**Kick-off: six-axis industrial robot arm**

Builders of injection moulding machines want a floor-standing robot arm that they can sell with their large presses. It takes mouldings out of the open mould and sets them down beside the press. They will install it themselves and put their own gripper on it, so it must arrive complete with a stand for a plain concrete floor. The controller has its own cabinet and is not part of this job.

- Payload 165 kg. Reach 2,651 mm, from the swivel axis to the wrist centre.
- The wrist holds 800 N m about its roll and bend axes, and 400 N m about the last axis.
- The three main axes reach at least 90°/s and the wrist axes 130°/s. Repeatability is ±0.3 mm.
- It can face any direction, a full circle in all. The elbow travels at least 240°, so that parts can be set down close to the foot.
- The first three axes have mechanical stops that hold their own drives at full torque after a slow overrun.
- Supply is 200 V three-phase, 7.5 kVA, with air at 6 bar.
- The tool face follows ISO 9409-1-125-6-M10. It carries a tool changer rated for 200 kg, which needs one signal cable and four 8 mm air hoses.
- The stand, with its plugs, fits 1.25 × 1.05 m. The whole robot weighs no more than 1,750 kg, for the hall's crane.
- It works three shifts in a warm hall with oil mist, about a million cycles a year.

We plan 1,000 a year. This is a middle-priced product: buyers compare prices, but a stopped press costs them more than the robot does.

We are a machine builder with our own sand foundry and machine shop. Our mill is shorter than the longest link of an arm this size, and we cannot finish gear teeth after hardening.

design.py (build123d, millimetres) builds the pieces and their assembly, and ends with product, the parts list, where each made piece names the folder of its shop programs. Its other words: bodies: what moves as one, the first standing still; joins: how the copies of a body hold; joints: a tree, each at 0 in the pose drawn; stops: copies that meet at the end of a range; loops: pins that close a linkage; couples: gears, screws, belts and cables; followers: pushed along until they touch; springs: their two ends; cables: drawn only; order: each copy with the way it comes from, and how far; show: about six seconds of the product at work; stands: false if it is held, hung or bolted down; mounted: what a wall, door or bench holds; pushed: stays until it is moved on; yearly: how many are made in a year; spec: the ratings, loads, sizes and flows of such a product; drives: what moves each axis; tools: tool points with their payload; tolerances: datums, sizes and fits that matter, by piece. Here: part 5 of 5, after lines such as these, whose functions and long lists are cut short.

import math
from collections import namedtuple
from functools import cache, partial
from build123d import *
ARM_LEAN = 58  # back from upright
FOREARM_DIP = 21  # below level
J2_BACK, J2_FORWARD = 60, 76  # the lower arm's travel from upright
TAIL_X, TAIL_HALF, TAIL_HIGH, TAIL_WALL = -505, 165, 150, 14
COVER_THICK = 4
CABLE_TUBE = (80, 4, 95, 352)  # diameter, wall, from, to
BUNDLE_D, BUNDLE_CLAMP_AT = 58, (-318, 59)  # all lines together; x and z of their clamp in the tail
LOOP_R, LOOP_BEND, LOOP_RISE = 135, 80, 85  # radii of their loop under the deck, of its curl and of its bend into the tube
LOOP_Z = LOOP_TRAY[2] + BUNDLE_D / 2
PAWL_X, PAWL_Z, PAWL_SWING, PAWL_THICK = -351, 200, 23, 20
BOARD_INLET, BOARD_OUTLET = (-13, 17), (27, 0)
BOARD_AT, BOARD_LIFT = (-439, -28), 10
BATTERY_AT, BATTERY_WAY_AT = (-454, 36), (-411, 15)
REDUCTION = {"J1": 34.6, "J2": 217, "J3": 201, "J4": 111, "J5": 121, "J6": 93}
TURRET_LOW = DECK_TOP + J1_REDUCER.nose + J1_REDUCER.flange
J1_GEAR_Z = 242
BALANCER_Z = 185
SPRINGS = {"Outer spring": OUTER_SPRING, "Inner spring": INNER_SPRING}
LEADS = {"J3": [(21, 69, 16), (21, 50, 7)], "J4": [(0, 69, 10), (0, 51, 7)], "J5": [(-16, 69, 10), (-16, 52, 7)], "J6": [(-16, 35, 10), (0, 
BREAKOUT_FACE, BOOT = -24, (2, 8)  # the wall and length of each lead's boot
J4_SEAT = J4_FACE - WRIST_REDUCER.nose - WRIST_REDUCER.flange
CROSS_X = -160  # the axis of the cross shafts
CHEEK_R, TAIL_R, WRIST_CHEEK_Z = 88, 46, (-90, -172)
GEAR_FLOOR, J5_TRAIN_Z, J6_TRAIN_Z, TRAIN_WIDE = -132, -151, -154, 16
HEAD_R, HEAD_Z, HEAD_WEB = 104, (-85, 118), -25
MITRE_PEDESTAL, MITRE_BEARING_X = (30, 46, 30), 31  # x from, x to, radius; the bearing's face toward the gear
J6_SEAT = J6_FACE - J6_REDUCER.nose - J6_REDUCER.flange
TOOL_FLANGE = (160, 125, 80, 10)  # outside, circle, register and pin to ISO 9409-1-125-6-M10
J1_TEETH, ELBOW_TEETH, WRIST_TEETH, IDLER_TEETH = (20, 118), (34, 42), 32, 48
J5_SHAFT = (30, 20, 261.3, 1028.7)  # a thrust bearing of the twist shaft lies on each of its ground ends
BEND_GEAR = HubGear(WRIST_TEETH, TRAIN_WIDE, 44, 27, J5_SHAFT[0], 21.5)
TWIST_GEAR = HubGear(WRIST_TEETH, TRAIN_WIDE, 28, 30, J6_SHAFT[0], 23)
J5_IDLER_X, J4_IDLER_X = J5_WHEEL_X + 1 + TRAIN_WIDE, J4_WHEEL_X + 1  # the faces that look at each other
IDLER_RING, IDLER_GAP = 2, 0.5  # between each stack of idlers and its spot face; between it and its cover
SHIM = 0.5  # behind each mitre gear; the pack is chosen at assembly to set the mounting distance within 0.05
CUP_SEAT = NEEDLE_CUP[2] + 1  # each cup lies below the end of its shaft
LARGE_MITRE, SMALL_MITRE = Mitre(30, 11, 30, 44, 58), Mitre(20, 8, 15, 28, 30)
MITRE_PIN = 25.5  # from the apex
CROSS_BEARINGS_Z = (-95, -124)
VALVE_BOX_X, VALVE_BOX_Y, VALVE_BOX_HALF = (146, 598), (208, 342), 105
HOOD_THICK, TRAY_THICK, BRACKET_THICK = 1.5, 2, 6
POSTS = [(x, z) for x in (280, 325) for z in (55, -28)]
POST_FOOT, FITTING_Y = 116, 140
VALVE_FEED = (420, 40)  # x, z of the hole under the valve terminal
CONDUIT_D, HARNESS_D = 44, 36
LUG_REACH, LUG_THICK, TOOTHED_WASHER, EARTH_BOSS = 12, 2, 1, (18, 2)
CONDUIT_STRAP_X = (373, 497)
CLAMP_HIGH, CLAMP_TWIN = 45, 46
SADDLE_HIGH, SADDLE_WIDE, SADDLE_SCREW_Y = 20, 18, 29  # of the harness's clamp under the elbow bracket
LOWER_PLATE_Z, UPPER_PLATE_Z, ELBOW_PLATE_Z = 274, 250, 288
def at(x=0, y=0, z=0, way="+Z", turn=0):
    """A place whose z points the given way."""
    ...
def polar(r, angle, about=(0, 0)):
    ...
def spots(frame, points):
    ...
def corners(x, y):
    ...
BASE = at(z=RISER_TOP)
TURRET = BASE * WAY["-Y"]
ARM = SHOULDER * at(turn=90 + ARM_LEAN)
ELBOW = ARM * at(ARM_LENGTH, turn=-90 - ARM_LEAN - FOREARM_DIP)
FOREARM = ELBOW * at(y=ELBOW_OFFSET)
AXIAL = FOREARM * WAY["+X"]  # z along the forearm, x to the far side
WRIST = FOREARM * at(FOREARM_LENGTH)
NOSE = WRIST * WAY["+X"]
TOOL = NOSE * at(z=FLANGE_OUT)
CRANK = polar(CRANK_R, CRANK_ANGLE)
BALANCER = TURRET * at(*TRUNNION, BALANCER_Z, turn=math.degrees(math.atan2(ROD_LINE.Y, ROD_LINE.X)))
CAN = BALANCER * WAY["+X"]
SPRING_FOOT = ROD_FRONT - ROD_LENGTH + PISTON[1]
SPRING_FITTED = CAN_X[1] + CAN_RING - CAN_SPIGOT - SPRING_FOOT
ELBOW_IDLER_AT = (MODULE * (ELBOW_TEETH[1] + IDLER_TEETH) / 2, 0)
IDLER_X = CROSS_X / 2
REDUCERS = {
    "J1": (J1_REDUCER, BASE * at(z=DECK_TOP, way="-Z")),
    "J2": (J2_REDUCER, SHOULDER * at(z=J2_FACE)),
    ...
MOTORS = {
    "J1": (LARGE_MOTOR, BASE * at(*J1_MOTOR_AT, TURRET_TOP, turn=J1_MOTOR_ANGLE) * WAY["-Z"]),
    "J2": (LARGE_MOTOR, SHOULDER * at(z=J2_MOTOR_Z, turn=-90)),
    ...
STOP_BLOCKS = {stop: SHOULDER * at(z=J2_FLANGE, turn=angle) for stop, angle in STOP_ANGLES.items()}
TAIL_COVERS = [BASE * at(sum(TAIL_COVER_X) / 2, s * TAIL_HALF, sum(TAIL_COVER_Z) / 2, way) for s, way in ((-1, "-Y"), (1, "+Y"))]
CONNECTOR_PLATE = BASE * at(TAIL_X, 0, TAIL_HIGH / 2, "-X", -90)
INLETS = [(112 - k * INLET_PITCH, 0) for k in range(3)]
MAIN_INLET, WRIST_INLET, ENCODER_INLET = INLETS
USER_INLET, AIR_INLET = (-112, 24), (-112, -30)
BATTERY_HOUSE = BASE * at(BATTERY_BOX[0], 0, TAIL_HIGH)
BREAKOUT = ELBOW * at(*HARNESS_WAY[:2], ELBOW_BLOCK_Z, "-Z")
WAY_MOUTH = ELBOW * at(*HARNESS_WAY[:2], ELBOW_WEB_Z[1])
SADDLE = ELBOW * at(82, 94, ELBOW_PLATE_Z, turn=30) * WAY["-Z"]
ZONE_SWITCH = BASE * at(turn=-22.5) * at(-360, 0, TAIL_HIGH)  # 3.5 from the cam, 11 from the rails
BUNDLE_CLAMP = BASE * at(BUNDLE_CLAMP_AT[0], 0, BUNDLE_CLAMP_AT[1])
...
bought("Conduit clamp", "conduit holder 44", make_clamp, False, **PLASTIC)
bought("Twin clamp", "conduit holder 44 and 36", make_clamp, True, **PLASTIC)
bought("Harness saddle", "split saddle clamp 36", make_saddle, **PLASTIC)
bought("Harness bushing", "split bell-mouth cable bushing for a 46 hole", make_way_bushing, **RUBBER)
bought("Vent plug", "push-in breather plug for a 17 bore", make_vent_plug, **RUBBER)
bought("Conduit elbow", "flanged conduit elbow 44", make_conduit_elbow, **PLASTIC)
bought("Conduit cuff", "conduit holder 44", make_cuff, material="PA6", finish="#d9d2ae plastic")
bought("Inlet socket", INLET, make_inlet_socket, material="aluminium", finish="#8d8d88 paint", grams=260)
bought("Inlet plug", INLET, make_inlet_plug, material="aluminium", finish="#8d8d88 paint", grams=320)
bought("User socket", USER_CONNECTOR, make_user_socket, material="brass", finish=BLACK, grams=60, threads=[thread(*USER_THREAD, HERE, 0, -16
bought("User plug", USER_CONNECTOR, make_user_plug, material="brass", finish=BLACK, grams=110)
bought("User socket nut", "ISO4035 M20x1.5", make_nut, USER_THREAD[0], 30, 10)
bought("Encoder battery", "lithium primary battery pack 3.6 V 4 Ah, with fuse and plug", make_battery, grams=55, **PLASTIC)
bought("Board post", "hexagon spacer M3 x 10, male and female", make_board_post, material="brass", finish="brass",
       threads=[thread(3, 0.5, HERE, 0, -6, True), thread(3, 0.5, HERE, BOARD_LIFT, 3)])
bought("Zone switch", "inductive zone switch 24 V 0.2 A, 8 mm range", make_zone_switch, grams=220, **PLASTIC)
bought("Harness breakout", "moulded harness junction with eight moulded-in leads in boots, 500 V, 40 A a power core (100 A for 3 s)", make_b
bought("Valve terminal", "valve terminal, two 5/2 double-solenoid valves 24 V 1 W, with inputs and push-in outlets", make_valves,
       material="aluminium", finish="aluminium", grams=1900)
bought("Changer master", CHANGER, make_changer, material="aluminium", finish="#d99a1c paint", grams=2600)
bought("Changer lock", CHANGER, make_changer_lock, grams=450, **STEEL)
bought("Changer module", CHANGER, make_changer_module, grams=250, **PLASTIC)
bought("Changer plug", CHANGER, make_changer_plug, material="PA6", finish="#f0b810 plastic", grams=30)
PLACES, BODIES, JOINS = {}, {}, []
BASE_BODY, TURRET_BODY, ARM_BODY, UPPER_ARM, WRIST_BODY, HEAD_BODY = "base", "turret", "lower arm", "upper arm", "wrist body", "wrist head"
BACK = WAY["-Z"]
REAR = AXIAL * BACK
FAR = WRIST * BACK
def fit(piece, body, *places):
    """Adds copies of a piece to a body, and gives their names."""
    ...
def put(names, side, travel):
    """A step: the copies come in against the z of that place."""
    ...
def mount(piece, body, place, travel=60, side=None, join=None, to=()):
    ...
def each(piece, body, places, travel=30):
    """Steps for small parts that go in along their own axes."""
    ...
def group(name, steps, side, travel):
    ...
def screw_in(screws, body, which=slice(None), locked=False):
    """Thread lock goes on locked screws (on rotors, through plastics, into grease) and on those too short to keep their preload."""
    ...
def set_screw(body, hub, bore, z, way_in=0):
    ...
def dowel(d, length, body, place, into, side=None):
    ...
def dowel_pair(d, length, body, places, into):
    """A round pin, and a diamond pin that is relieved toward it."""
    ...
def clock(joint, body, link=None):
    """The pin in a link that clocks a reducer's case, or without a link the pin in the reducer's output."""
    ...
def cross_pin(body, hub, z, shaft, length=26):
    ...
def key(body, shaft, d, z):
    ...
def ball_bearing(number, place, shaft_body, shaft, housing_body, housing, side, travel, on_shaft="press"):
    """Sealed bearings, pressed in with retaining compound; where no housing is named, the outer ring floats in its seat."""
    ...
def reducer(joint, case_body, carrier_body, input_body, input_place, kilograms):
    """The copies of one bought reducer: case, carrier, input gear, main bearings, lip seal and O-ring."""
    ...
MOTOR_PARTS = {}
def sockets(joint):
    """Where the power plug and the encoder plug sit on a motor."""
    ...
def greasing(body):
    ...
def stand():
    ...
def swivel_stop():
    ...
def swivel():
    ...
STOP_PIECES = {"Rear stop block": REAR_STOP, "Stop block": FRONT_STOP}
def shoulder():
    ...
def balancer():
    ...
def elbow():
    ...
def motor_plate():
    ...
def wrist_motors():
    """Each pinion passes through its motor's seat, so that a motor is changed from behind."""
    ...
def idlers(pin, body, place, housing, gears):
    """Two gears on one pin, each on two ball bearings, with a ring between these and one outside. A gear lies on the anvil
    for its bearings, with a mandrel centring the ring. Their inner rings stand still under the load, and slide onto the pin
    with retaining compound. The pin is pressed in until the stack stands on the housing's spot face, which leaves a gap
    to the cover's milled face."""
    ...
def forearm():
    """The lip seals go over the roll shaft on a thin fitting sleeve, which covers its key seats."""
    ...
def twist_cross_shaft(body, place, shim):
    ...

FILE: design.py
def wrist():
    twist_turn = 180 / SMALL_MITRE.teeth
    outer, inner, through = WRIST * at(CROSS_X, way="-Z"), WRIST * at(CROSS_X, way="-Z", turn=twist_turn), FAR * at(turn=twist_turn)
    first, final = (WRIST * at(x, 0, J5_TRAIN_Z) for x in (CROSS_X, 0))
    cross, shaft, d = "J5 cross shaft", "Bend cross shaft-1", J5_SHAFT[0]
    pinned = mount("Wrist body", WRIST_BODY, WRIST) + clock("J5", WRIST_BODY, "Wrist body-1")  # its pins are pressed in on the bench
    pinned += dowel_pair(6, 20, WRIST_BODY, GEAR_COVER_DOWELS, "Wrist body-1")
    steps = clock("J4", WRIST_BODY) + group("pinned wrist body", pinned, AXIAL, 60) + screw_in(J4_OUTPUT_SCREWS, WRIST_BODY)
    shafts = mount("Bend cross shaft", cross, outer)
    for z, way in ((CROSS_SHAFT_FROM + CUP_SEAT, "-Z"), (-J5_TRAIN_Z - CUP_SEAT, "+Z")):
        shafts += mount("Needle bearing", cross, outer * at(z=z, way=way), 20, join="press", to=shaft)
    for z, side in zip(CROSS_BEARINGS_Z, (WRIST, FAR)):
        shafts += ball_bearing("6306", WRIST * at(CROSS_X, 0, z), cross, shaft, WRIST_BODY, "Wrist body-1", side, 70)
    shafts += mount("Mitre spacer", cross, outer * at(z=LARGE_MITRE.back + SHIM), 50, WRIST) + mount("Large shim", cross, outer * at(z=LARGE_MITRE.back), 40, WRIST)
    shafts += [step for z in CROSS_KEYS for step in key(cross, outer, d, z)]
    shafts += mount("Large mitre gear", cross, outer, 40, WRIST) + set_screw(cross, outer, d, LARGE_MITRE.back - 9)
    shafts += group("inner cross shaft", twist_cross_shaft("J6 cross shaft", inner, "Thrust shim")
                    + mount("Thrust bearing", "J6 cross shaft", inner * at(z=SMALL_MITRE.back + SHIM), 180), WRIST, 190)
    steps += group("cross shafts", shafts, FAR, 180)
    steps += mount("Keeper washer", WRIST_BODY, KEEPER_SEAT) + screw_in(KEEPER_SCREW, WRIST_BODY)
    steps += group("cross gear", mount("Bend gear", cross, first) + set_screw(cross, first, d, BEND_GEAR.screw_z), FAR, 60)
    drive = put(reducer("J5", WRIST_BODY, HEAD_BODY, "J5 input", final, 7), WRIST, 60) + key("J5 input", final, d, 13)
    drive += mount("Bend gear", "J5 input", final, 40, FAR) + set_screw("J5 input", final, d, BEND_GEAR.screw_z)
    steps += group("J5 reducer", drive, WRIST, 240) + screw_in(J5_CASE_SCREWS, WRIST_BODY) + clock("J5", HEAD_BODY)
    lag = (180 / WRIST_TEETH - twist_turn) * WRIST_TEETH / IDLER_TEETH
    steps += idlers("Idler pin", WRIST_BODY, WRIST * at(IDLER_X), "Wrist body-1",
                    {"J5 idler": (WRIST * at(IDLER_X, 0, J5_TRAIN_Z, turn=180 / IDLER_TEETH), IDLER_RING),
                     "J6 idler": (WRIST * at(IDLER_X, 0, J6_TRAIN_Z, "-Z", lag), J6_TRAIN_Z - TRAIN_WIDE - WRIST_CHEEK_Z[1] - IDLER_GAP)})
    steps += group("wrist head", mount("Wrist head", HEAD_BODY, WRIST)
                   + ball_bearing("6202", WRIST * at(z=HEAD_BEARING_Z), "J6 through shaft", "Twist cross shaft-2", HEAD_BODY, "Wrist head-1", FAR, 60), WRIST, 170)
    steps += screw_in(J5_OUTPUT_SCREWS, HEAD_BODY) + group("through shaft", twist_cross_shaft("J6 through shaft", through, "Small shim"), WRIST, 320)
    for k, (body, place) in enumerate((("J6 cross shaft", inner), ("J6 through shaft", through))):
        gear, name = place * at(z=-J6_TRAIN_Z), f"Twist cross shaft-{k + 1}"
        steps += mount("Twist gear", body, gear) + cross_pin(body, gear, TWIST_GEAR.screw_z, name) + mount("Small shim", body, gear * at(z=TWIST_GEAR.length), 20)
        steps += ball_bearing("6202", gear * at(z=TWIST_GEAR.length + SHIM), body, name, WRIST_BODY, "Wrist gear cover-1", FAR, 20)
    return steps + mount("Wrist gear cover", WRIST_BODY, GEAR_COVER) + screw_in(GEAR_COVER_SCREWS, WRIST_BODY) + greasing(WRIST_BODY)


def hand():
    lid = WRIST * at(z=HEAD_Z[1])
    drive = put(reducer("J6", HEAD_BODY, "flange", "J6 input", NOSE, 6), TOOL, 60)
    drive += ball_bearing("6204", NOSE * at(z=MITRE_BEARING_X), "J6 input", "J6 reducer input gear-1", HEAD_BODY, None, REAR, 40)
    drive += mount("Small shim", "J6 input", NOSE * at(z=SMALL_MITRE.back), 30, REAR)
    drive += mount("Small mitre gear", "J6 input", NOSE, 30, REAR) + cross_pin("J6 input", NOSE, MITRE_PIN, "J6 reducer input gear-1")
    steps = clock("J6", HEAD_BODY, "Wrist head-1") + group("J6 reducer", drive, TOOL, 150) + screw_in(J6_CASE_SCREWS, HEAD_BODY) + clock("J6", "flange")
    ring = bought("Wrist cover O-ring", "ORING 163x3", make_o_ring, 163, 3, **RUBBER)
    steps += group("wrist cover", mount("Wrist cover", HEAD_BODY, lid) + mount(ring, HEAD_BODY, lid * at(z=-6), 20, FAR), WRIST, 30)
    steps += screw_in(WRIST_COVER_SCREWS, HEAD_BODY) + greasing(HEAD_BODY)
    steps += mount("Tool flange", "flange", TOOL) + screw_in(J6_OUTPUT_SCREWS, "flange")
    steps += dowel(TOOL_FLANGE[3], 20, "flange", TOOL * at(TOOL_FLANGE[1] / 2, 0, -10), "Tool flange-1")
    changer = [name for part in ("master", "lock", "module", "plug") for name in fit(f"Changer {part}", "flange", TOOL)]
    return steps + put(changer, TOOL, 40) + screw_in(CHANGER_SCREWS, "flange")


CUFF = CLAMPS[0] * at(-20, 0, CLAMP_HIGH, "-X")
RUN_FROM, RUN_TO = (within(ARM, clamp * at(x, 0, CLAMP_HIGH)).position for clamp, x in zip(TWIN_CLAMPS, (22, -22)))
RUN = RUN_TO - RUN_FROM  # of the conduit, from clamp to clamp
CONDUIT_STRAPS = [ARM * Location(Plane(RUN_FROM + RUN * (x - RUN_FROM.X) / RUN.X, RUN, RUN.cross(Vector(0, 1, 0)))) for x in CONDUIT_STRAP_X]


def studded(sheet, body, place, insert, seats):
    """A sheet with inserts pressed into it."""
    return mount(sheet, body, place) + [step for seat in seats for step in mount(insert, body, seat, 12, join="press", to=f"{sheet}-1")]


def earth(body):
    k = list(EARTH_LUGS).index(body)
    return mount("Toothed washer", body, EARTH_SEATS[body], 20) + mount("Earth lug", body, EARTH_LUGS[body], 20) + screw_in(EARTH_SCREWS, body, slice(k, k + 1))


def dressing():
    steps = group("turret plate", studded("Turret plate", TURRET_BODY, TURRET_PLATE_AT, "Edge bushing", FEEDS[:1]), TURRET_PLATE_AT, 60)
    steps += screw_in(TURRET_PLATE_BOLTS, TURRET_BODY) + screw_in(SPARE_SCREWS, TURRET_BODY) + earth(TURRET_BODY)
    steps += mount("Lower clamp plate", ARM_BODY, ARM * at(z=LOWER_PLATE_Z)) + screw_in(LOWER_PLATE_SCREWS, ARM_BODY) + earth(ARM_BODY)
    steps += mount("Upper clamp plate", ARM_BODY, ARM * at(z=UPPER_PLATE_Z)) + screw_in(UPPER_PLATE_SCREWS, ARM_BODY)
    steps += each("Twin clamp", ARM_BODY, TWIN_CLAMPS) + screw_in(TWIN_CLAMP_SCREWS, ARM_BODY, locked=True)
    bracket = mount("Elbow bracket", UPPER_ARM, ELBOW) + mount("Harness saddle", UPPER_ARM, SADDLE, 30) + screw_in(SADDLE_SCREWS, UPPER_ARM, locked=True)
    steps += group("elbow bracket", bracket, ELBOW, 240) + screw_in(ELBOW_PLATE_SCREWS, UPPER_ARM)
    guide = mount("Guide foot", UPPER_ARM, GUIDE_FOOT) + mount("Guide rod", UPPER_ARM, GUIDE_START, 30, GUIDE_FOOT, "weld", "Guide foot-1")  # TIG
    guide += mount("Guide eye", UPPER_ARM, GUIDE_EYE_AT, 30, GUIDE_FOOT, "weld", "Guide rod-1")
    steps += group("cable guide", guide, GUIDE_FOOT, 40) + screw_in(GUIDE_SCREWS, UPPER_ARM)
    steps += each("Shelf post", UPPER_ARM, [FOREARM * at(x, POST_FOOT, z, "+Y") for x, z in POSTS])
    steps += group("valve shelf", studded("Valve shelf", UPPER_ARM, FOREARM, "Edge bushing", FEEDS[1:]), VALVES, 130)
    steps += group("valve tray", studded("Valve tray", UPPER_ARM, FOREARM, "Clinch nut", CLINCH_NUTS), VALVES, 30) + screw_in(POST_SCREWS, UPPER_ARM, locked=True)
    steps += mount("Valve terminal", UPPER_ARM, VALVES, 150) + screw_in(VALVE_SCREWS, UPPER_ARM)
    steps += each("Gland", UPPER_ARM, BOX_GLANDS) + each("Gland nut", UPPER_ARM, [p * at(z=-TRAY_THICK) * BACK for p in BOX_GLANDS], 15)
    steps += mount("Valve hood", UPPER_ARM, FOREARM, 150, VALVES) + screw_in(HOOD_SCREWS, UPPER_ARM)
    for k, body in enumerate((TURRET_BODY, UPPER_ARM)):
        pair = slice(2 * k, 2 * k + 2)
        cuff = fit("Conduit cuff", body, CUFF) if body == TURRET_BODY else []
        steps += put(fit("Conduit clamp", body, CLAMPS[k]) + cuff, CLAMPS[k], 60) + screw_in(CLAMP_SCREWS, body, pair, locked=True)
        steps += mount("Conduit elbow", body, ELBOW_FITTINGS[k]) + screw_in(FITTING_SCREWS, body, pair)
    return steps + [{"put": fit("Conduit strap", ARM_BODY, *CONDUIT_STRAPS), "in_place": "tied"}]


def electrics():
    steps = [{"put": fit("Bundle clamp", BASE_BODY, BUNDLE_CLAMP), "path": [[0, 0, -3], [-220, 0, 0]]}] + screw_in(BUNDLE_CLAMP_SCREWS, BASE_BODY)
    steps += each("Board post", BASE_BODY, BOARD_POSTS) + mount("Battery board", BASE_BODY, BASE * at(*BOARD_AT, TAIL_HIGH + BOARD_LIFT))
    steps += screw_in(BOARD_SCREWS, BASE_BODY) + earth(BASE_BODY)
    steps += mount("Encoder battery", BASE_BODY, BASE * at(*BATTERY_AT, TAIL_HIGH)) + screw_in(BATTERY_SCREWS, BASE_BODY)
    steps += mount("Zone switch", BASE_BODY, ZONE_SWITCH) + screw_in(ZONE_SWITCH_SCREWS, BASE_BODY)
    steps += mount("Battery box", BASE_BODY, BATTERY_HOUSE, 150) + screw_in(BATTERY_BOX_SCREWS, BASE_BODY)
    plate = mount("Connector plate", BASE_BODY, CONNECTOR_PLATE) + mount("Air inlet", BASE_BODY, CONNECTOR_PLATE * at(*AIR_INLET, COVER_THICK))
    plate += mount("Air inlet nut", BASE_BODY, CONNECTOR_PLATE * at(*AIR_INLET, 0, "-Z"))
    user, *inlets = spots(CONNECTOR_PLATE * at(z=COVER_THICK), [USER_INLET, *INLETS])
    plate += mount("User socket", BASE_BODY, user) + mount("User socket nut", BASE_BODY, user * at(z=-COVER_THICK, way="-Z"))
    steps += group("connector plate", plate, CONNECTOR_PLATE, 60) + screw_in(CONNECTOR_PLATE_SCREWS, BASE_BODY)
    steps += each("Inlet socket", BASE_BODY, inlets) + screw_in(INLET_SCREWS, BASE_BODY) + each("Inlet plug", BASE_BODY, inlets) + mount("User plug", BASE_BODY, user)
    return steps + each("Tail cover", BASE_BODY, TAIL_COVERS, 15) + screw_in(TAIL_COVER_SCREWS, BASE_BODY)


# Motor flanges, reducer outputs, the hub cap and the flat joints of the gear housings are bedded in sealing compound,
# and each cavity is greased through its nipple with its plug out. Compound and grease are not drawn
ORDER = (stand() + swivel_stop() + electrics() + swivel() + shoulder() + balancer() + elbow() + motor_plate() + forearm() + wrist_motors()
         + wrist() + hand() + dressing())


# ================================================================ motion
def hinge(name, on, place, moves=None, travel=None):
    return {"name": name, "type": "hinge", "on": on, "moves": moves or name, "at": point(place), "axis": heading(place), **({"range": travel} if travel else {})}


def geared(follows, drive, ratio, *between, **more):
    return {"follows": follows, "drive": drive, "ratio": ratio, "between": list(between), **more}


# Each range is the axis's own. The controller also keeps the links apart (with the arm leaning back, the valve box would meet
# the balancer), and holds J4 and J6 to 200 each way while the outside lines are fitted
J3_NOW = -ARM_LEAN - FOREARM_DIP
JOINTS = [
    hinge("J1", BASE_BODY, BASE * at(z=TURRET_LOW), TURRET_BODY, [-180, 180]),
    hinge("J2", TURRET_BODY, REDUCERS["J2"][1] * BACK, ARM_BODY, [ARM_LEAN - J2_BACK, ARM_LEAN + J2_FORWARD]),
    hinge("J3", ARM_BODY, REDUCERS["J3"][1], UPPER_ARM, [-82.5 - J3_NOW, 190 - J3_NOW]),
    hinge("J4", UPPER_ARM, REDUCERS["J4"][1], WRIST_BODY, [-360, 360]),
    hinge("J5", WRIST_BODY, WRIST, HEAD_BODY, [-130, 130]),
    hinge("J6", HEAD_BODY, REDUCERS["J6"][1], "flange", [-360, 360]),
    {**hinge("stop pawl", BASE_BODY, PAWL_AXLE * at(z=PAWL_THICK / 2), travel=[-2 * PAWL_SWING, 0]), "holds_by": "load"},
    hinge("balancer can", TURRET_BODY, BALANCER),
    {"name": "balancer rod", "type": "slide", "on": "balancer can", "moves": "balancer rod", "at": point(CAN), "axis": heading(CAN),
     "range": [-100, 100]},  # the crank pin sets its stroke of 190
    hinge("J1 centre gear", TURRET_BODY, BASE * at(z=J1_GEAR_Z)),
    *(hinge(f"{joint} rotor", TURRET_BODY if joint in ("J1", "J2") else UPPER_ARM, place) for joint, (_, place) in MOTORS.items()),
    *(hinge(f"{joint} elbow idler", UPPER_ARM, AXIAL * at(*ELBOW_IDLER_AT, x)) for joint, x in (("J4", J4_IDLER_X), ("J5", J5_IDLER_X))),
    hinge("J4 shaft", UPPER_ARM, AXIAL * at(z=J4_BEARING_X)),
    hinge("J5 shaft", WRIST_BODY, AXIAL * at(z=J4_SEAT)),
    *(hinge(f"{joint} {name}", WRIST_BODY, WRIST * at(x, 0, z)) for joint, z in (("J5", J5_TRAIN_Z), ("J6", J6_TRAIN_Z))
      for name, x in (("cross shaft", CROSS_X), ("idler", IDLER_X))),
    hinge("J5 input", WRIST_BODY, WRIST * at(z=J5_TRAIN_Z)),
    hinge("J6 through shaft", HEAD_BODY, WRIST * at(z=HEAD_BEARING_Z)),
    hinge("J6 input", HEAD_BODY, WRIST * at(J6_SEAT, way="+X")),
]
PINION_STEP, WHEEL_STEP, WRIST_STEP = (IDLER_TEETH / teeth for teeth in (*ELBOW_TEETH, WRIST_TEETH))
INPUTS = {"J1": "J1 centre gear", "J2": "J2 rotor", "J3": "J3 rotor", "J4": "J4 shaft", "J5": "J5 input", "J6": "J6 input"}
COUPLES = [
    *(geared(name, joint, REDUCTION[joint] * (-1 if joint < "J4" else 1), f"{joint} reducer input gear-1", f"{joint} reducer carrier-1", unit=True)
      for joint, name in INPUTS.items()),
    geared("J1 rotor", "J1 centre gear", J1_TEETH[1] / J1_TEETH[0], "Swivel pinion-1", "Centre gear-1"),
    geared("J4 elbow idler", "J4 shaft", -1 / WHEEL_STEP, "Idler gear-1", "Roll wheel-1"),
    geared("J4 rotor", "J4 elbow idler", -PINION_STEP, "Roll pinion-1", "Idler gear-1"),
    geared("J5 idler", "J5 input", -1 / WRIST_STEP, "Idler gear-3", "Bend gear-2"),
    geared("J5 cross shaft", "J5 idler", -WRIST_STEP, "Bend gear-1", "Idler gear-3"),
    geared("J5 shaft", "J5 cross shaft", -1, "Large mitre gear-1", "Large mitre gear-2"),
    geared("J5 elbow idler", "J5 shaft", -1 / WHEEL_STEP, "Idler gear-2", "Bend wheel-1"),
    geared("J5 rotor", "J5 elbow idler", -PINION_STEP, "Bend pinion-1", "Idler gear-2"),
    geared("J6 through shaft", "J6 input", 1, "Small mitre gear-3", "Small mitre gear-4"),
    geared("J6 idler", "J6 through shaft", -1 / WRIST_STEP, "Idler gear-4", "Twist gear-2"),
    geared("J6 cross shaft", "J6 idler", -WRIST_STEP, "Twist gear-1", "Idler gear-4"),
    geared("J6 rotor", "J6 cross shaft", -1, "Small mitre gear-1", "Small mitre gear-2"),
]
# Rated and peak torque: the motor's, through the whole ratio, at 81% efficiency or less. No motor passes 4000 rpm;
# it holds rated torque for good up to 1500 rpm, and runs at top speed only for the second or so of a move.
RATINGS = {"J1": (4600, 11500, 110), "J2": (4930, 12300, 110), "J3": (4550, 11400, 110), "J4": (921, 2400, 175), "J5": (921, 2400, 150), "J6": (490, 1300, 240)}
# The wrist is a differential: the J5 and J6 motors turn with J4, and the J6 motor with J5 too. Couples and drives name one driver each
DRAGGED_BY = {"J5": {"with": "J4"}, "J6": {"with": "J5"}}
DRIVES = [{"joint": joint, "by": MOTOR_PARTS[joint][:2], "rated": rated, "peak": peak, "speed": speed, "brake": True, **DRAGGED_BY.get(joint, {})}
          for joint, (rated, peak, speed) in RATINGS.items()]


# ================================================================ cables
def via(body, frame, *points):
    """Points (x, y, z), or (x, y, z, direction), that a cable passes on one body."""
    return [[body, point(frame, *p[:3]), heading(frame, *p[3]) if len(p) > 3 else None] for p in points]


def cable(d, *legs, finish="black rubber"):
    through = [list(p) for leg in legs for p in leg]
    for before, here, after in zip(through, through[1:], through[2:]):
        a, b = Vector(here[1]) - Vector(before[1]), Vector(after[1]) - Vector(here[1])
        here[2] = here[2] or [round(v, 4) for v in (a / a.dot(a) + b / b.dot(b)).normalized()]
    return {"d": d, "finish": finish, "through": through}


X, Y, Z, MINUS_X, MINUS_Z = (1, 0, 0), (0, 1, 0), (0, 0, 1), (-1, 0, 0), (0, 0, -1)


def behind(inlet, lift, side=0):
    return via(BASE_BODY, CONNECTOR_PLATE, (inlet[0] + side, inlet[1] + lift, COVER_THICK - (12 if inlet in INLETS else 16), MINUS_Z))

def slack_loop():
    """The bundle's places, x along it: from its clamp once round on the tray, then up the cable tube. Its guard hose lies still;
    the lines are loose and greased in it, so J1's 180 degrees of twist spread over 1.27 m, within the 180 a metre that robot cable bears."""
    floor = BASE * at(z=LOOP_Z)
    rise = 105  # it comes in to the axis from this side
    eye = polar(LOOP_BEND * math.sqrt(2), rise - 45)
    places = [BUNDLE_CLAMP * at(-12), BUNDLE_CLAMP * at(12), floor * at(-180, -42, 2, turn=-33)]
    places += [floor * at(*polar(LOOP_R, a), turn=a + 90) for a in (240, 280, 320, 360)]
    places += [floor * at(*polar(LOOP_BEND, a, eye), turn=a + 90) for a in (0, 65, 130, rise + 90)]
    return places + [BASE * at(turn=rise + 180) * at(x, 0, z, "-X") for x, z in ((LOOP_RISE - LOOP_BEND, LOOP_Z + LOOP_RISE), (0, CABLE_TUBE[3] - 17))]


PACKED = (3.5, 2.5)  # centres the lines in their guard hose


def round_the_loop(y=0, z=0, shift=(0, 0)):
    *loop, grip = slack_loop()
    return [p for place in loop for p in via(BASE_BODY, place * at(0, *shift), (0, y, z, X))] + via(TURRET_BODY, grip, (0, y, z, X))


def up_the_middle(inlet, lift, y, z):
    """From the back of a base connector to the turret's grip, at y and z in the bundle."""
    return behind(inlet, lift) + round_the_loop(y, z, PACKED)


def sleeved(d, inlet, lift, y, z):
    """A cable that goes on inside the harness's sleeve, keeping its place there."""
    start = up_the_middle(inlet, lift, y, z)
    line = SLEEVE["through"]
    offset, rest = Vector(start[-1][1]) - Vector(line[0][1]), []
    for (_, _, before), (body, centre, way) in zip(line, line[1:]):
        a, b = Vector(before), Vector(way)
        offset -= (a + b) * (offset.dot(b) / (1 + a.dot(b)))
        rest.append([body, point(at(*centre), *offset), way])
    return cable(d, start, rest)


def lug(body, way):
    return via(body, EARTH_LUGS[body], *((LUG_REACH, 0, z, way) for z in (LUG_THICK, 12)[::way[2]]))


def into(joint, body, which):
    return via(body, sockets(joint)[which], (0, 0, 38, MINUS_Z))


def through(body, clamp, y=0):
    return via(body, clamp, (-22, y, CLAMP_HIGH, X), (22, y, CLAMP_HIGH, X))


def up_the_arm(y):
    tied = [p for strap in CONDUIT_STRAPS for p in via(ARM_BODY, strap, (0, y, 0, X))]
    return through(ARM_BODY, TWIN_CLAMPS[0], y) + tied + through(ARM_BODY, TWIN_CLAMPS[1], y)


def motor_lead(joint, which, frame, *points):
    """From its boot on the breakout to the motor's power plug (0) or encoder plug (1)."""
    y, z, d = LEADS[joint][which]
    return cable(d, via(UPPER_ARM, BREAKOUT, (BREAKOUT_FACE - BOOT[1], y, z, MINUS_X)), via(UPPER_ARM, frame, *points), into(joint, UPPER_ARM, which))


def along_conduit(side=0):
    return (via(TURRET_BODY, ELBOW_FITTINGS[0], (38, side, CLAMP_HIGH, X), (60, side, CLAMP_HIGH, X)) + via(TURRET_BODY, CUFF, (0, side, 102, MINUS_Z))
            + through(TURRET_BODY, CLAMPS[0], side) + via(TURRET_BODY, TURRET, (175, 486 + side, 430))
            + via(ARM_BODY, ARM, (side - 30, 54 + side / 2, 392), (100, side - 2, 356))
            + up_the_arm(side) + via(ARM_BODY, ARM, (940, 88 + side, 308), (1040, 130 + side, 320))
            + via(UPPER_ARM, ELBOW, (-8 - side, -20, 336)) + through(UPPER_ARM, CLAMPS[1], side)
            + via(UPPER_ARM, ELBOW, (225 - side / 2, 215 + side, 322), (305 - side / 2, 272 + side, 215))
            + via(UPPER_ARM, ELBOW_FITTINGS[1], (60, -side, CLAMP_HIGH, MINUS_X), (38, -side, CLAMP_HIGH, MINUS_X)))


def user_line(d, inlet, y, z, side):
    """The signal cable or the air hose: from the base, inside the conduit, to the valve terminal."""
    feed = FOREARM * at(VALVE_FEED[0] - side, 0, VALVE_FEED[1])
    return cable(d, up_the_middle(inlet, 0, y, z), via(TURRET_BODY, slack_loop()[-1], (25, y, z, X)),
                 via(TURRET_BODY, TURRET, (-82, 415 + side, 62), (-215, 430 + side, 220)),
                 via(TURRET_BODY, ELBOW_FITTINGS[0], (0, side, -30, Z), (0, side, 6, Z)), along_conduit(side),
                 via(UPPER_ARM, ELBOW_FITTINGS[1], (0, -side, 6, MINUS_Z), (0, -side, -8, MINUS_Z)),
                 via(UPPER_ARM, feed, (0, SHELF_Y - 4, 0, Y), (0, VALVE_BOX_Y[0] + TRAY_THICK, 0, Y)))


def to_tool(gland, start, side, lift, end):
    """From the valve terminal, through a gland and the guide's eye, in a hanging loop to the changer."""
    return cable(HOSE_D, via(UPPER_ARM, VALVES, (63, *start, X)), via(UPPER_ARM, gland, (0, 0, -12, Z), (0, 0, 26, Z)),
                 via(UPPER_ARM, FOREARM, (800, 165 + lift, side - 80)), via(UPPER_ARM, GUIDE_EYE_AT, (-side, lift, 0, Z)),
                 via(UPPER_ARM, WRIST, (lift - 165, 125 + lift, side - 215), (lift - 85, -20, side - 275), (lift - 20, -250, side - 235),
                     (110, 2 * lift - 390, side - 90)), via("flange", end, (0, 0, 20, MINUS_Z), (0, 0, 0, MINUS_Z)))


SLEEVE = cable(HARNESS_D, via(TURRET_BODY, slack_loop()[-1], (0, 0, -10, X)), via(TURRET_BODY, TURRET, (20, 448, 130), (146, 452, 300)),
               via(ARM_BODY, ARM, (8, 90, 302), (88, 4, 302), (180, -8, 312)), up_the_arm(-CLAMP_TWIN),
               via(ARM_BODY, ARM, (930, 40, 288), (1050, 100, 270)),
               via(UPPER_ARM, ELBOW, (-8, -30, 266)), via(UPPER_ARM, SADDLE, (0, 0, SADDLE_HIGH, X)),
               via(UPPER_ARM, WAY_MOUTH, (0, 0, 46, MINUS_Z)), via(UPPER_ARM, BREAKOUT, (0, 0, -8, Z)),
               finish="#55524e plastic")
# Supply rails, each fused in the controller's cabinet, whose two-channel stop circuit drops the drives and the brakes:
#   200 V three-phase, main inlet: the drives of J1 to J3, 33 A each (84 A for 3 s at most), in three cables 4 x 6 + 2 x 1 mm2, 16 across.
#   200 V three-phase, wrist inlet: the drives of J4 to J6, 11 A each (28 A peak), in one cable 12 x 1.5 + 6 x 0.5 mm2, 16 across.
#   24 V 6 A, the same inlets: a brake output for each motor, two cores in its power cable.
#   5 V 1.5 A, encoder inlet: six encoders, each to its drive's serial input; J1 and J2 have a cable each, J3 to J6 share one of
#     12 shielded pairs. 3.6 V 1 mA from the battery board keeps their counts.
#   24 V 2 A, user inlet: valve terminal, changer sensors and zone switch, to the controller's inputs and outputs. Air at 6 bar.
# Each motor has a module of its own in its inlet (3 x 40 A, 4 x 10 A). The modules are 34 x 15 and unclip, so the harness's three
# cables thread one by one from the breakout, through the elbow's way, the cable tube and the guard hose, and the sleeve is wrapped round them.
# The main inlet earths the base, and each power cable its motor. The floor cables from the inlets to the cabinet are left out
CABLES = [
    SLEEVE, sleeved(16, MAIN_INLET, -27, 8.2, -8.2), sleeved(16, WRIST_INLET, -9, -8.2, -8.2), sleeved(12, ENCODER_INLET, -27, 0, -20),
    cable(CONDUIT_D, along_conduit()), cable(BUNDLE_D, round_the_loop(), finish="black plastic"),  # the conduit and the guard hose
    user_line(11, USER_INLET, -19.5, 0, 6), user_line(10, AIR_INLET, -21, -11, -6),
    cable(16, up_the_middle(MAIN_INLET, 9, -8.2, 8.2), via(TURRET_BODY, BASE, (-18, 16, 560, Z), (-72, 112, 665)), into("J1", TURRET_BODY, 0)),
    cable(7, up_the_middle(ENCODER_INLET, 9, -3.7, 19), via(TURRET_BODY, BASE, (-4, 22, 630, Z), (-46, 88, 710)), into("J1", TURRET_BODY, 1)),
    cable(16, up_the_middle(MAIN_INLET, -9, 8.2, 8.2), via(TURRET_BODY, BASE, (6, 10, 355, Z), (38, 78, 432), (70, 200, 424), (196, 380, 488)),
          into("J2", TURRET_BODY, 0)),
    cable(7, up_the_middle(ENCODER_INLET, -9, 3.7, 19), via(TURRET_BODY, BASE, (-1, 19, 365, Z), (24, 80, 428), (56, 204, 426), (210, 430, 540)),
          into("J2", TURRET_BODY, 1)),
    cable(5, behind(ENCODER_INLET, 25),
          via(BASE_BODY, BASE, (*BATTERY_WAY_AT, 128, Z), (*BATTERY_WAY_AT, 172, Z), (-412, -6, 198), (BOARD_AT[0] + BOARD_OUTLET[0], BOARD_AT[1], 170, MINUS_Z))),
    *(cable(1.6, via(BASE_BODY, BASE * at(pole), (*BATTERY_AT, 170, Z), (BATTERY_AT[0], 12, 194), (BATTERY_AT[0], BOARD_AT[1] + BOARD_INLET[1], 168, MINUS_Z)),
            finish=f"{colour} plastic") for pole, colour in ((-1.25, "red"), (1.25, "black"))),
    cable(5, behind(MAIN_INLET, 26, -12), via(BASE_BODY, BASE * at(*BATTERY_WAY_AT), (-30, -60, 92), (0, 6, 122, Z), (0, 6, 180, Z), (0, 22, 200)),
          lug(BASE_BODY, MINUS_Z), finish="#7fae2b plastic"),  # protective earth
    cable(5, behind(USER_INLET, 7), via(BASE_BODY, ZONE_SWITCH, (-26, -20, -48), (0, 0, -20, Z), (0, 0, 0, Z))),
    motor_lead("J3", 0, ELBOW, (100, 108, -108, MINUS_Z), (100, 108, -228, MINUS_Z), (102, 54, -282)),
    motor_lead("J3", 1, ELBOW, (70, 102, -90), (50, 85, -300), (45, 35, -352)),
    motor_lead("J4", 0, FOREARM, (0, -105, -55), (-50, -20, -170), (-10, 60, -216)),
    motor_lead("J4", 1, FOREARM, (-20, -100, -45), (-70, 0, -100), (-40, 62, -170)),
    motor_lead("J5", 0, FOREARM, (20, -97, -55), (-35, -100, -150), (10, -78, -214)),
    motor_lead("J5", 1, FOREARM, (10, -85, -50), (-35, -72, -135)),
    motor_lead("J6", 0, FOREARM, (-20, -88, -24), (-80, 0, -28), (-45, 76, -6)),
    motor_lead("J6", 1, FOREARM, (-20, -102, -22), (-90, 0, -8)),
    cable(5, via("flange", TOOL, (0, 140, -18, MINUS_Z), (30, 118, -48), (88, 50, -22), (96, -40, 14), (62, -96, 26), (30, -100, 26, MINUS_X))),  # lock sensor
    cable(5, lug(TURRET_BODY, Z), via(TURRET_BODY, TURRET_PLATE_AT, (-120, 424, 46), (-20, 416, 66), (90, 462, 70), (190, 466, 44)),
          via(ARM_BODY, ARM, (-6, 62, 408), (110, 4, 378), (215, -2, 356), (300, -36, 366), (346, -30, 330)), lug(ARM_BODY, MINUS_Z),
          finish="#d8d8d2 plastic"),  # bonds the dressing's plates across J2
    to_tool(BOX_GLANDS[0], (30, 30), 0, 0, TOOL * at(0, -150, 40, "-Y")),  # signals
    *(to_tool(gland, (y, 20), side, lift, TOOL * port)  # lock, gripper open, gripper shut, unlock
      for gland, y, (side, lift), port in zip(BOX_GLANDS[1:], (-45, -15, 15, 45), corners(-7, 7), HOSE_PORTS)),
]


ANCHOR_BOLTS = [f"Anchor bolt-{k + 1}" for k in range(len(ANCHORS.places))]


def dowelled(frame, dowels, z, position=0.04):
    """Both dowel holes of a piece are reamed in one set-up."""
    return {"general": "ISO 2768-mK", "features": [{"at": point(within(frame, place), 0, 0, z), "size": "H7", "position": position} for place in dowels]}


def bored(seats, position=0.1):
    return {"general": "ISO 2768-mK", "features": [{"at": point(seat.floor, seat.d / 2, 0, 2), "size": "H7", "position": position} for seat in seats]}


def copies(piece):
    shape = MAKERS[piece]()
    return [place * shape for place in PLACES[piece]]


if __name__ == "__main__":
    assembly = Compound(children=[
        *copies("Floor plate"),  # Floor plate
        *copies("Riser wall"),  # Riser wall
        *copies("Riser top"),  # Riser top
        *copies("Washer M20"),  # Washer M20
        *copies("Anchor bolt"),  # Anchor bolt
        *copies("Dowel 12x30"),  # Dowel 12x30
        *copies("Diamond pin 12x30"),  # Diamond pin 12x30
        *copies("Base"),  # Base
        *copies("Loop tray"),  # Loop tray
        *copies("Button screw M6x12, thread lock"),  # Button screw M6x12, thread lock
        *copies("Bolt M20x65"),  # Bolt M20x65
        *copies("Washer M16"),  # Washer M16
        *copies("Plated cap screw M16x65"),  # Plated cap screw M16x65
        *copies("Stop pad"),  # Stop pad
        *copies("Stop pawl"),  # Stop pawl
        *copies("Pawl pin"),  # Pawl pin
        *copies("Set screw M6x8, thread lock"),  # Set screw M6x8, thread lock
        *copies("Bundle clamp"),  # Bundle clamp
        *copies("Cap screw M6x30"),  # Cap screw M6x30
        *copies("Board post"),  # Board post
        *copies("Battery board"),  # Battery board
        *copies("Cap screw M3x6, thread lock"),  # Cap screw M3x6, thread lock
        *copies("Toothed washer"),  # Toothed washer
        *copies("Earth lug"),  # Earth lug
        *copies("Plated cap screw M6x10"),  # Plated cap screw M6x10
        *copies("Encoder battery"),  # Encoder battery
        *copies("Cap screw M4x8, thread lock"),  # Cap screw M4x8, thread lock
        *copies("Zone switch"),  # Zone switch
        *copies("Cap screw M6x16, thread lock"),  # Cap screw M6x16, thread lock
        *copies("Battery box"),  # Battery box
        *copies("Connector plate"),  # Connector plate
        *copies("Air inlet"),  # Air inlet
        *copies("Air inlet nut"),  # Air inlet nut
        *copies("User socket"),  # User socket
        *copies("User socket nut"),  # User socket nut
        *copies("Inlet socket"),  # Inlet socket
        *copies("Cap screw M4x10"),  # Cap screw M4x10
        *copies("Inlet plug"),  # Inlet plug
        *copies("User plug"),  # User plug
        *copies("Tail cover"),  # Tail cover
        *copies("Cable tube"),  # Cable tube
        *copies("Tube bushing"),  # Tube bushing
        *copies("Diamond pin 12x24"),  # Diamond pin 12x24
        *copies("J1 reducer case"),  # J1 reducer case
        *copies("J1 reducer carrier"),  # J1 reducer carrier
        *copies("J1 reducer input gear"),  # J1 reducer input gear
        *copies("J1 main bearing"),  # J1 main bearing
        *copies("J1 lip seal"),  # J1 lip seal
        *copies("J1 O-ring"),  # J1 O-ring
        *copies("J1 input bearing"),  # J1 input bearing
        *copies("Cap screw M16x120, thread lock"),  # Cap screw M16x120, thread lock
        *copies("Drain plug"),  # Drain plug
        *copies("Centre gear"),  # Centre gear
        *copies("Cap screw M6x25, thread lock"),  # Cap screw M6x25, thread lock
        *copies("Bearing 6820 inner ring"),  # Bearing 6820 inner ring
        *copies("Bearing 6820 outer ring"),  # Bearing 6820 outer ring
        *copies("Turret"),  # Turret
        *copies("Cable tube seal"),  # Cable tube seal
        *copies("Rail strap"),  # Rail strap
        *copies("Cap screw M8x20, thread lock"),  # Cap screw M8x20, thread lock
        *copies("Cap screw M8x75, thread lock"),  # Cap screw M8x75, thread lock
        *copies("Rail post"),  # Rail post
        *copies("Cam rail"),  # Cam rail
        *copies("Zone cam"),  # Zone cam
        *copies("Rail spacer"),  # Rail spacer
        *copies("Nut M8"),  # Nut M8
        *copies("Cap screw M16x130"),  # Cap screw M16x130
        *copies("Harness grip"),  # Harness grip
        *copies("Cap screw M6x30, thread lock"),  # Cap screw M6x30, thread lock
        *copies("Large motor stator"),  # Large motor stator
        *copies("Large motor rotor"),  # Large motor rotor
        *copies("Large motor brake"),  # Large motor brake
        *copies("Large motor encoder"),  # Large motor encoder
        *copies("Large motor bearing"),  # Large motor bearing
        *copies("Large motor power plug"),  # Large motor power plug
        *copies("Large motor encoder plug"),  # Large motor encoder plug
        *copies("Swivel pinion"),  # Swivel pinion
        *copies("Cap screw M8x45, thread lock"),  # Cap screw M8x45, thread lock
        *copies("Cap screw M12x35"),  # Cap screw M12x35
        *copies("Grease nipple"),  # Grease nipple
        *copies("Grease plug"),  # Grease plug
        *copies("J2 reducer case"),  # J2 reducer case
        *copies("J2 reducer carrier"),  # J2 reducer carrier
        *copies("J2 reducer input gear"),  # J2 reducer input gear
        *copies("J2 main bearing"),  # J2 main bearing
        *copies("J2 lip seal"),  # J2 lip seal
        *copies("J2 O-ring"),  # J2 O-ring
        *copies("Plated cap screw M12x45"),  # Plated cap screw M12x45
        *copies("Plated bolt M12x45"),  # Plated bolt M12x45
        *copies("Eye plug"),  # Eye plug
        *copies("Stop dowel"),  # Stop dowel
        *copies("Rear stop block"),  # Rear stop block
        *copies("Stop block"),  # Stop block
        *copies("Painted cap screw M12x80"),  # Painted cap screw M12x80
        *copies("Stop buffer"),  # Stop buffer
        *copies("Lower arm"),  # Lower arm
        *copies("Painted cap screw M16x60"),  # Painted cap screw M16x60
        *copies("Hub cap"),  # Hub cap
        *copies("Painted cap screw M6x16, thread lock"),  # Painted cap screw M6x16, thread lock
        *copies("Can lid"),  # Can lid
        *copies("Can tube"),  # Can tube
        *copies("Can ring"),  # Can ring
        *copies("Can boss"),  # Can boss
        *copies("Can rib"),  # Can rib
        *copies("Trunnion bush"),  # Trunnion bush
        *copies("Guide tube"),  # Guide tube
        *copies("Vent plug"),  # Vent plug
        *copies("Piston"),  # Piston
        *copies("Balancer rod"),  # Balancer rod
        *copies("Piston bush"),  # Piston bush
        *copies("Guide bush"),  # Guide bush
        *copies("Outer spring"),  # Outer spring
        *copies("Inner spring"),  # Inner spring
        *copies("Front wall"),  # Front wall
        *copies("Guide ring"),  # Guide ring
        *copies("Cap screw M8x40"),  # Cap screw M8x40
        *copies("Rod end"),  # Rod end
        *copies("Rod end ball"),  # Rod end ball
        *copies("Set screw M12x12, thread lock"),  # Set screw M12x12, thread lock
        *copies("Crank spacer"),  # Crank spacer
        *copies("Balancer support"),  # Balancer support
        *copies("Cap screw M16x50"),  # Cap screw M16x50
        *copies("Trunnion pin"),  # Trunnion pin
        *copies("Painted cap screw M8x25"),  # Painted cap screw M8x25
        *copies("Crank pin"),  # Crank pin
        *copies("Elbow housing"),  # Elbow housing
        *copies("Diamond pin 8x16"),  # Diamond pin 8x16
        *copies("J3 reducer case"),  # J3 reducer case
        *copies("J3 reducer carrier"),  # J3 reducer carrier
        *copies("J3 reducer input gear"),  # J3 reducer input gear
        *copies("J3 main bearing"),  # J3 main bearing
        *copies("J3 lip seal"),  # J3 lip seal
        *copies("J3 O-ring"),  # J3 O-ring
        *copies("Cap screw M10x30"),  # Cap screw M10x30
        *copies("Stop bolt"),  # Stop bolt
        *copies("Harness breakout"),  # Harness breakout
        *copies("Harness bushing"),  # Harness bushing
        *copies("Dowel 10x50"),  # Dowel 10x50
        *copies("Diamond pin 10x50"),  # Diamond pin 10x50
        *copies("Cap screw M12x60"),  # Cap screw M12x60
        *copies("Small motor stator"),  # Small motor stator
        *copies("Small motor rotor"),  # Small motor rotor
        *copies("Small motor brake"),  # Small motor brake
        *copies("Small motor encoder"),  # Small motor encoder
        *copies("Small motor bearing"),  # Small motor bearing
        *copies("Small motor power plug"),  # Small motor power plug
        *copies("Small motor encoder plug"),  # Small motor encoder plug
        *copies("Coupling motor hub"),  # Coupling motor hub
        *copies("Coupling spider"),  # Coupling spider
        *copies("Motor plate"),  # Motor plate
        *copies("Cap screw M8x25"),  # Cap screw M8x25
        *copies("Gear case"),  # Gear case
        *copies("Roll shaft seal"),  # Roll shaft seal
        *copies("Roll shaft"),  # Roll shaft
        *copies("Bearing 6009 inner ring"),  # Bearing 6009 inner ring
        *copies("Bearing 6009 outer ring"),  # Bearing 6009 outer ring
        *copies("Key"),  # Key
        *copies("Roll wheel"),  # Roll wheel
        *copies("Dog point screw"),  # Dog point screw
        *copies("Forearm tube"),  # Forearm tube
        *copies("Painted cap screw M10x35"),  # Painted cap screw M10x35
        *copies("J4 reducer case"),  # J4 reducer case
        *copies("J4 reducer carrier"),  # J4 reducer carrier
        *copies("J4 reducer input gear"),  # J4 reducer input gear
        *copies("J4 main bearing"),  # J4 main bearing
        *copies("J4 lip seal"),  # J4 lip seal
        *copies("J4 O-ring"),  # J4 O-ring
        *copies("Cap screw M6x20"),  # Cap screw M6x20
        *copies("Bend shaft"),  # Bend shaft
        *copies("Steady bush"),  # Steady bush
        *copies("Needle bearing"),  # Needle bearing
        *copies("Bearing 6006 inner ring"),  # Bearing 6006 inner ring
        *copies("Bearing 6006 outer ring"),  # Bearing 6006 outer ring
        *copies("Large shim"),  # Large shim
        *copies("Large mitre gear"),  # Large mitre gear
        *copies("Bend wheel"),  # Bend wheel
        *copies("Twist shaft"),  # Twist shaft
        *copies("Thrust bearing"),  # Thrust bearing
        *copies("Thrust shim"),  # Thrust shim
        *copies("Small mitre gear"),  # Small mitre gear
        *copies("Spring pin 5x26"),  # Spring pin 5x26
        *copies("Coupling shaft hub"),  # Coupling shaft hub
        *copies("Spring pin 5x50"),  # Spring pin 5x50
        *copies("Elbow idler pin"),  # Elbow idler pin
        *copies("Idler gear"),  # Idler gear
        *copies("Bearing 6902 inner ring"),  # Bearing 6902 inner ring
        *copies("Bearing 6902 outer ring"),  # Bearing 6902 outer ring
        *copies("Idler ring 2"),  # Idler ring 2
        *copies("Idler ring 4.5"),  # Idler ring 4.5
        *copies("Cap screw M12x110"),  # Cap screw M12x110
        *copies("Cap screw M8x100"),  # Cap screw M8x100
        *copies("Bend pinion"),  # Bend pinion
        *copies("Keeper washer"),  # Keeper washer
        *copies("Cap screw M8x25, thread lock"),  # Cap screw M8x25, thread lock
        *copies("Roll pinion"),  # Roll pinion
        *copies("Wrist body"),  # Wrist body
        *copies("Cap screw M8x30"),  # Cap screw M8x30
        *copies("Bend cross shaft"),  # Bend cross shaft
        *copies("Bearing 6306 inner ring"),  # Bearing 6306 inner ring
        *copies("Bearing 6306 outer ring"),  # Bearing 6306 outer ring
        *copies("Mitre spacer"),  # Mitre spacer
        *copies("Twist cross shaft"),  # Twist cross shaft
        *copies("Button screw M8x16, thread lock"),  # Button screw M8x16, thread lock
        *copies("Bend gear"),  # Bend gear
        *copies("J5 reducer case"),  # J5 reducer case
        *copies("J5 reducer carrier"),  # J5 reducer carrier
        *copies("J5 reducer input gear"),  # J5 reducer input gear
        *copies("J5 main bearing"),  # J5 main bearing
        *copies("J5 lip seal"),  # J5 lip seal
        *copies("J5 O-ring"),  # J5 O-ring
        *copies("J5 input bearing"),  # J5 input bearing
        *copies("Diamond pin 6x12"),  # Diamond pin 6x12
        *copies("Cap screw M6x25"),  # Cap screw M6x25
        *copies("Idler pin"),  # Idler pin
        *copies("Idler ring 1.5"),  # Idler ring 1.5
        *copies("Wrist head"),  # Wrist head
        *copies("Bearing 6202 inner ring"),  # Bearing 6202 inner ring
        *copies("Bearing 6202 outer ring"),  # Bearing 6202 outer ring
        *copies("Small shim"),  # Small shim
        *copies("Twist gear"),  # Twist gear
        *copies("Dowel 6x20"),  # Dowel 6x20
        *copies("Diamond pin 6x20"),  # Diamond pin 6x20
        *copies("Wrist gear cover"),  # Wrist gear cover
        *copies("J6 reducer case"),  # J6 reducer case
        *copies("J6 reducer carrier"),  # J6 reducer carrier
        *copies("J6 reducer input gear"),  # J6 reducer input gear
        *copies("J6 main bearing"),  # J6 main bearing
        *copies("J6 lip seal"),  # J6 lip seal
        *copies("J6 O-ring"),  # J6 O-ring
        *copies("J6 input bearing"),  # J6 input bearing
        *copies("Bearing 6204 inner ring"),  # Bearing 6204 inner ring
        *copies("Bearing 6204 outer ring"),  # Bearing 6204 outer ring
        *copies("Wrist cover"),  # Wrist cover
        *copies("Wrist cover O-ring"),  # Wrist cover O-ring
        *copies("Tool flange"),  # Tool flange
        *copies("Cap screw M8x45"),  # Cap screw M8x45
        *copies("Dowel 10x20"),  # Dowel 10x20
        *copies("Changer master"),  # Changer master
        *copies("Changer lock"),  # Changer lock
        *copies("Changer module"),  # Changer module
        *copies("Changer plug"),  # Changer plug
        *copies("Cap screw M10x45"),  # Cap screw M10x45
        *copies("Turret plate"),  # Turret plate
        *copies("Edge bushing"),  # Edge bushing
        *copies("Bolt M12x25, thread lock"),  # Bolt M12x25, thread lock
        *copies("Plated button screw M6x6, thread lock"),  # Plated button screw M6x6, thread lock
        *copies("Lower clamp plate"),  # Lower clamp plate
        *copies("Cap screw M8x16, thread lock"),  # Cap screw M8x16, thread lock
        *copies("Upper clamp plate"),  # Upper clamp plate
        *copies("Twin clamp"),  # Twin clamp
        *copies("Elbow bracket"),  # Elbow bracket
        *copies("Harness saddle"),  # Harness saddle
        *copies("Guide foot"),  # Guide foot
        *copies("Guide rod"),  # Guide rod
        *copies("Guide eye"),  # Guide eye
        *copies("Shelf post"),  # Shelf post
        *copies("Valve shelf"),  # Valve shelf
        *copies("Valve tray"),  # Valve tray
        *copies("Clinch nut"),  # Clinch nut
        *copies("Cap screw M8x110, thread lock"),  # Cap screw M8x110, thread lock
        *copies("Valve terminal"),  # Valve terminal
        *copies("Cap screw M6x16"),  # Cap screw M6x16
        *copies("Gland"),  # Gland
        *copies("Gland nut"),  # Gland nut
        *copies("Valve hood"),  # Valve hood
        *copies("Button screw M4x8, thread lock"),  # Button screw M4x8, thread lock
        *copies("Conduit cuff"),  # Conduit cuff
        *copies("Conduit clamp"),  # Conduit clamp
        *copies("Conduit elbow"),  # Conduit elbow
        *copies("Cap screw M6x12, thread lock"),  # Cap screw M6x12, thread lock
        *copies("Conduit strap"),  # Conduit strap
    ])

product = {
    "name": "Six-axis industrial robot arm, 165 kg",
    "yearly": 1000,
    "pieces": PIECES,
    "bodies": BODIES,
    "joins": JOINS,
    "joints": JOINTS,
    "loops": [{"between": ["balancer rod", ARM_BODY], "at": point(ARM, *CRANK, BALANCER_Z), "axis": heading(ARM)}],
    "couples": COUPLES,
    "followers": [{"joint": "stop pawl", "between": ["Stop pawl-1", "Turret-1"], "pushed": True}],
    "stops": [{"joint": "stop pawl", "at": -2 * k * PAWL_SWING, "between": ["Stop pawl-1", f"Stop pad-{k + 1}"]} for k in (0, 1)],
    "springs": [{"copy": f"{name}-1", "from": ["balancer rod", point(CAN, 0, 0, SPRING_FOOT - spring.sunk)],
                 "to": ["balancer can", point(CAN, 0, 0, SPRING_FOOT + SPRING_FITTED)]} for name, spring in SPRINGS.items()],
    "drives": DRIVES,
    "tools": [{"on": "Tool flange-1", "at": point(TOOL), "payload_kg": 165}],
    "cables": CABLES,
    "order": ORDER,
    "tolerances": {
        **{name: dowelled(frame, CASE_DOWELS, z) for name, frame, z in (("Elbow housing", ELBOW, 8), ("Motor plate", AXIAL, 25), ("Gear case", AXIAL, 42))},
        **{name: dowelled(frame, GEAR_COVER_DOWELS, z) for name, frame, z in (("Wrist body", WRIST, 5), ("Wrist gear cover", GEAR_COVER, 15))},
        **{name: dowelled(BASE, BASE_DOWELS, z, 0.12) for name, z in (("Riser top", -8), ("Base", 8))},
        "Lower arm": bored(ARM_PILOTS + CRANK_SEATS),
        **{name: dowelled(TURRET, SUPPORT_DOWELS, z) for name, z in (("Turret", -8), ("Balancer support", 8))},
        **{name: dowelled(STOP_BLOCKS[stop], STOP_DOWELS[stop], 8) for name, stop in STOP_PIECES.items()},
    },
    "show": [
        {"move": {"J1": 110, "J2": 60, "J3": 81}, "seconds": 1.8},
        {"move": {"J2": 85, "J3": 106, "J4": 90, "J5": 90}, "seconds": 0.8},
        {"move": {"J6": -90}, "seconds": 0.5},
        {"move": {"J1": 0, "J2": 50, "J3": 75, "J4": 0, "J5": -45}, "seconds": 1.3},
        {"move": {"J1": -70, "J2": 90, "J3": 66, "J6": 180}, "seconds": 1.3},
        {"move": {"J1": 0, "J2": 0, "J3": 0, "J5": 0, "J6": 0}, "seconds": 1.2},
    ],
    "stands": False,
    "mounted": ["Floor plate-1", *ANCHOR_BOLTS],
    "spec": {"grams": 1460000, "volts": 200, "watts": 7500},
}
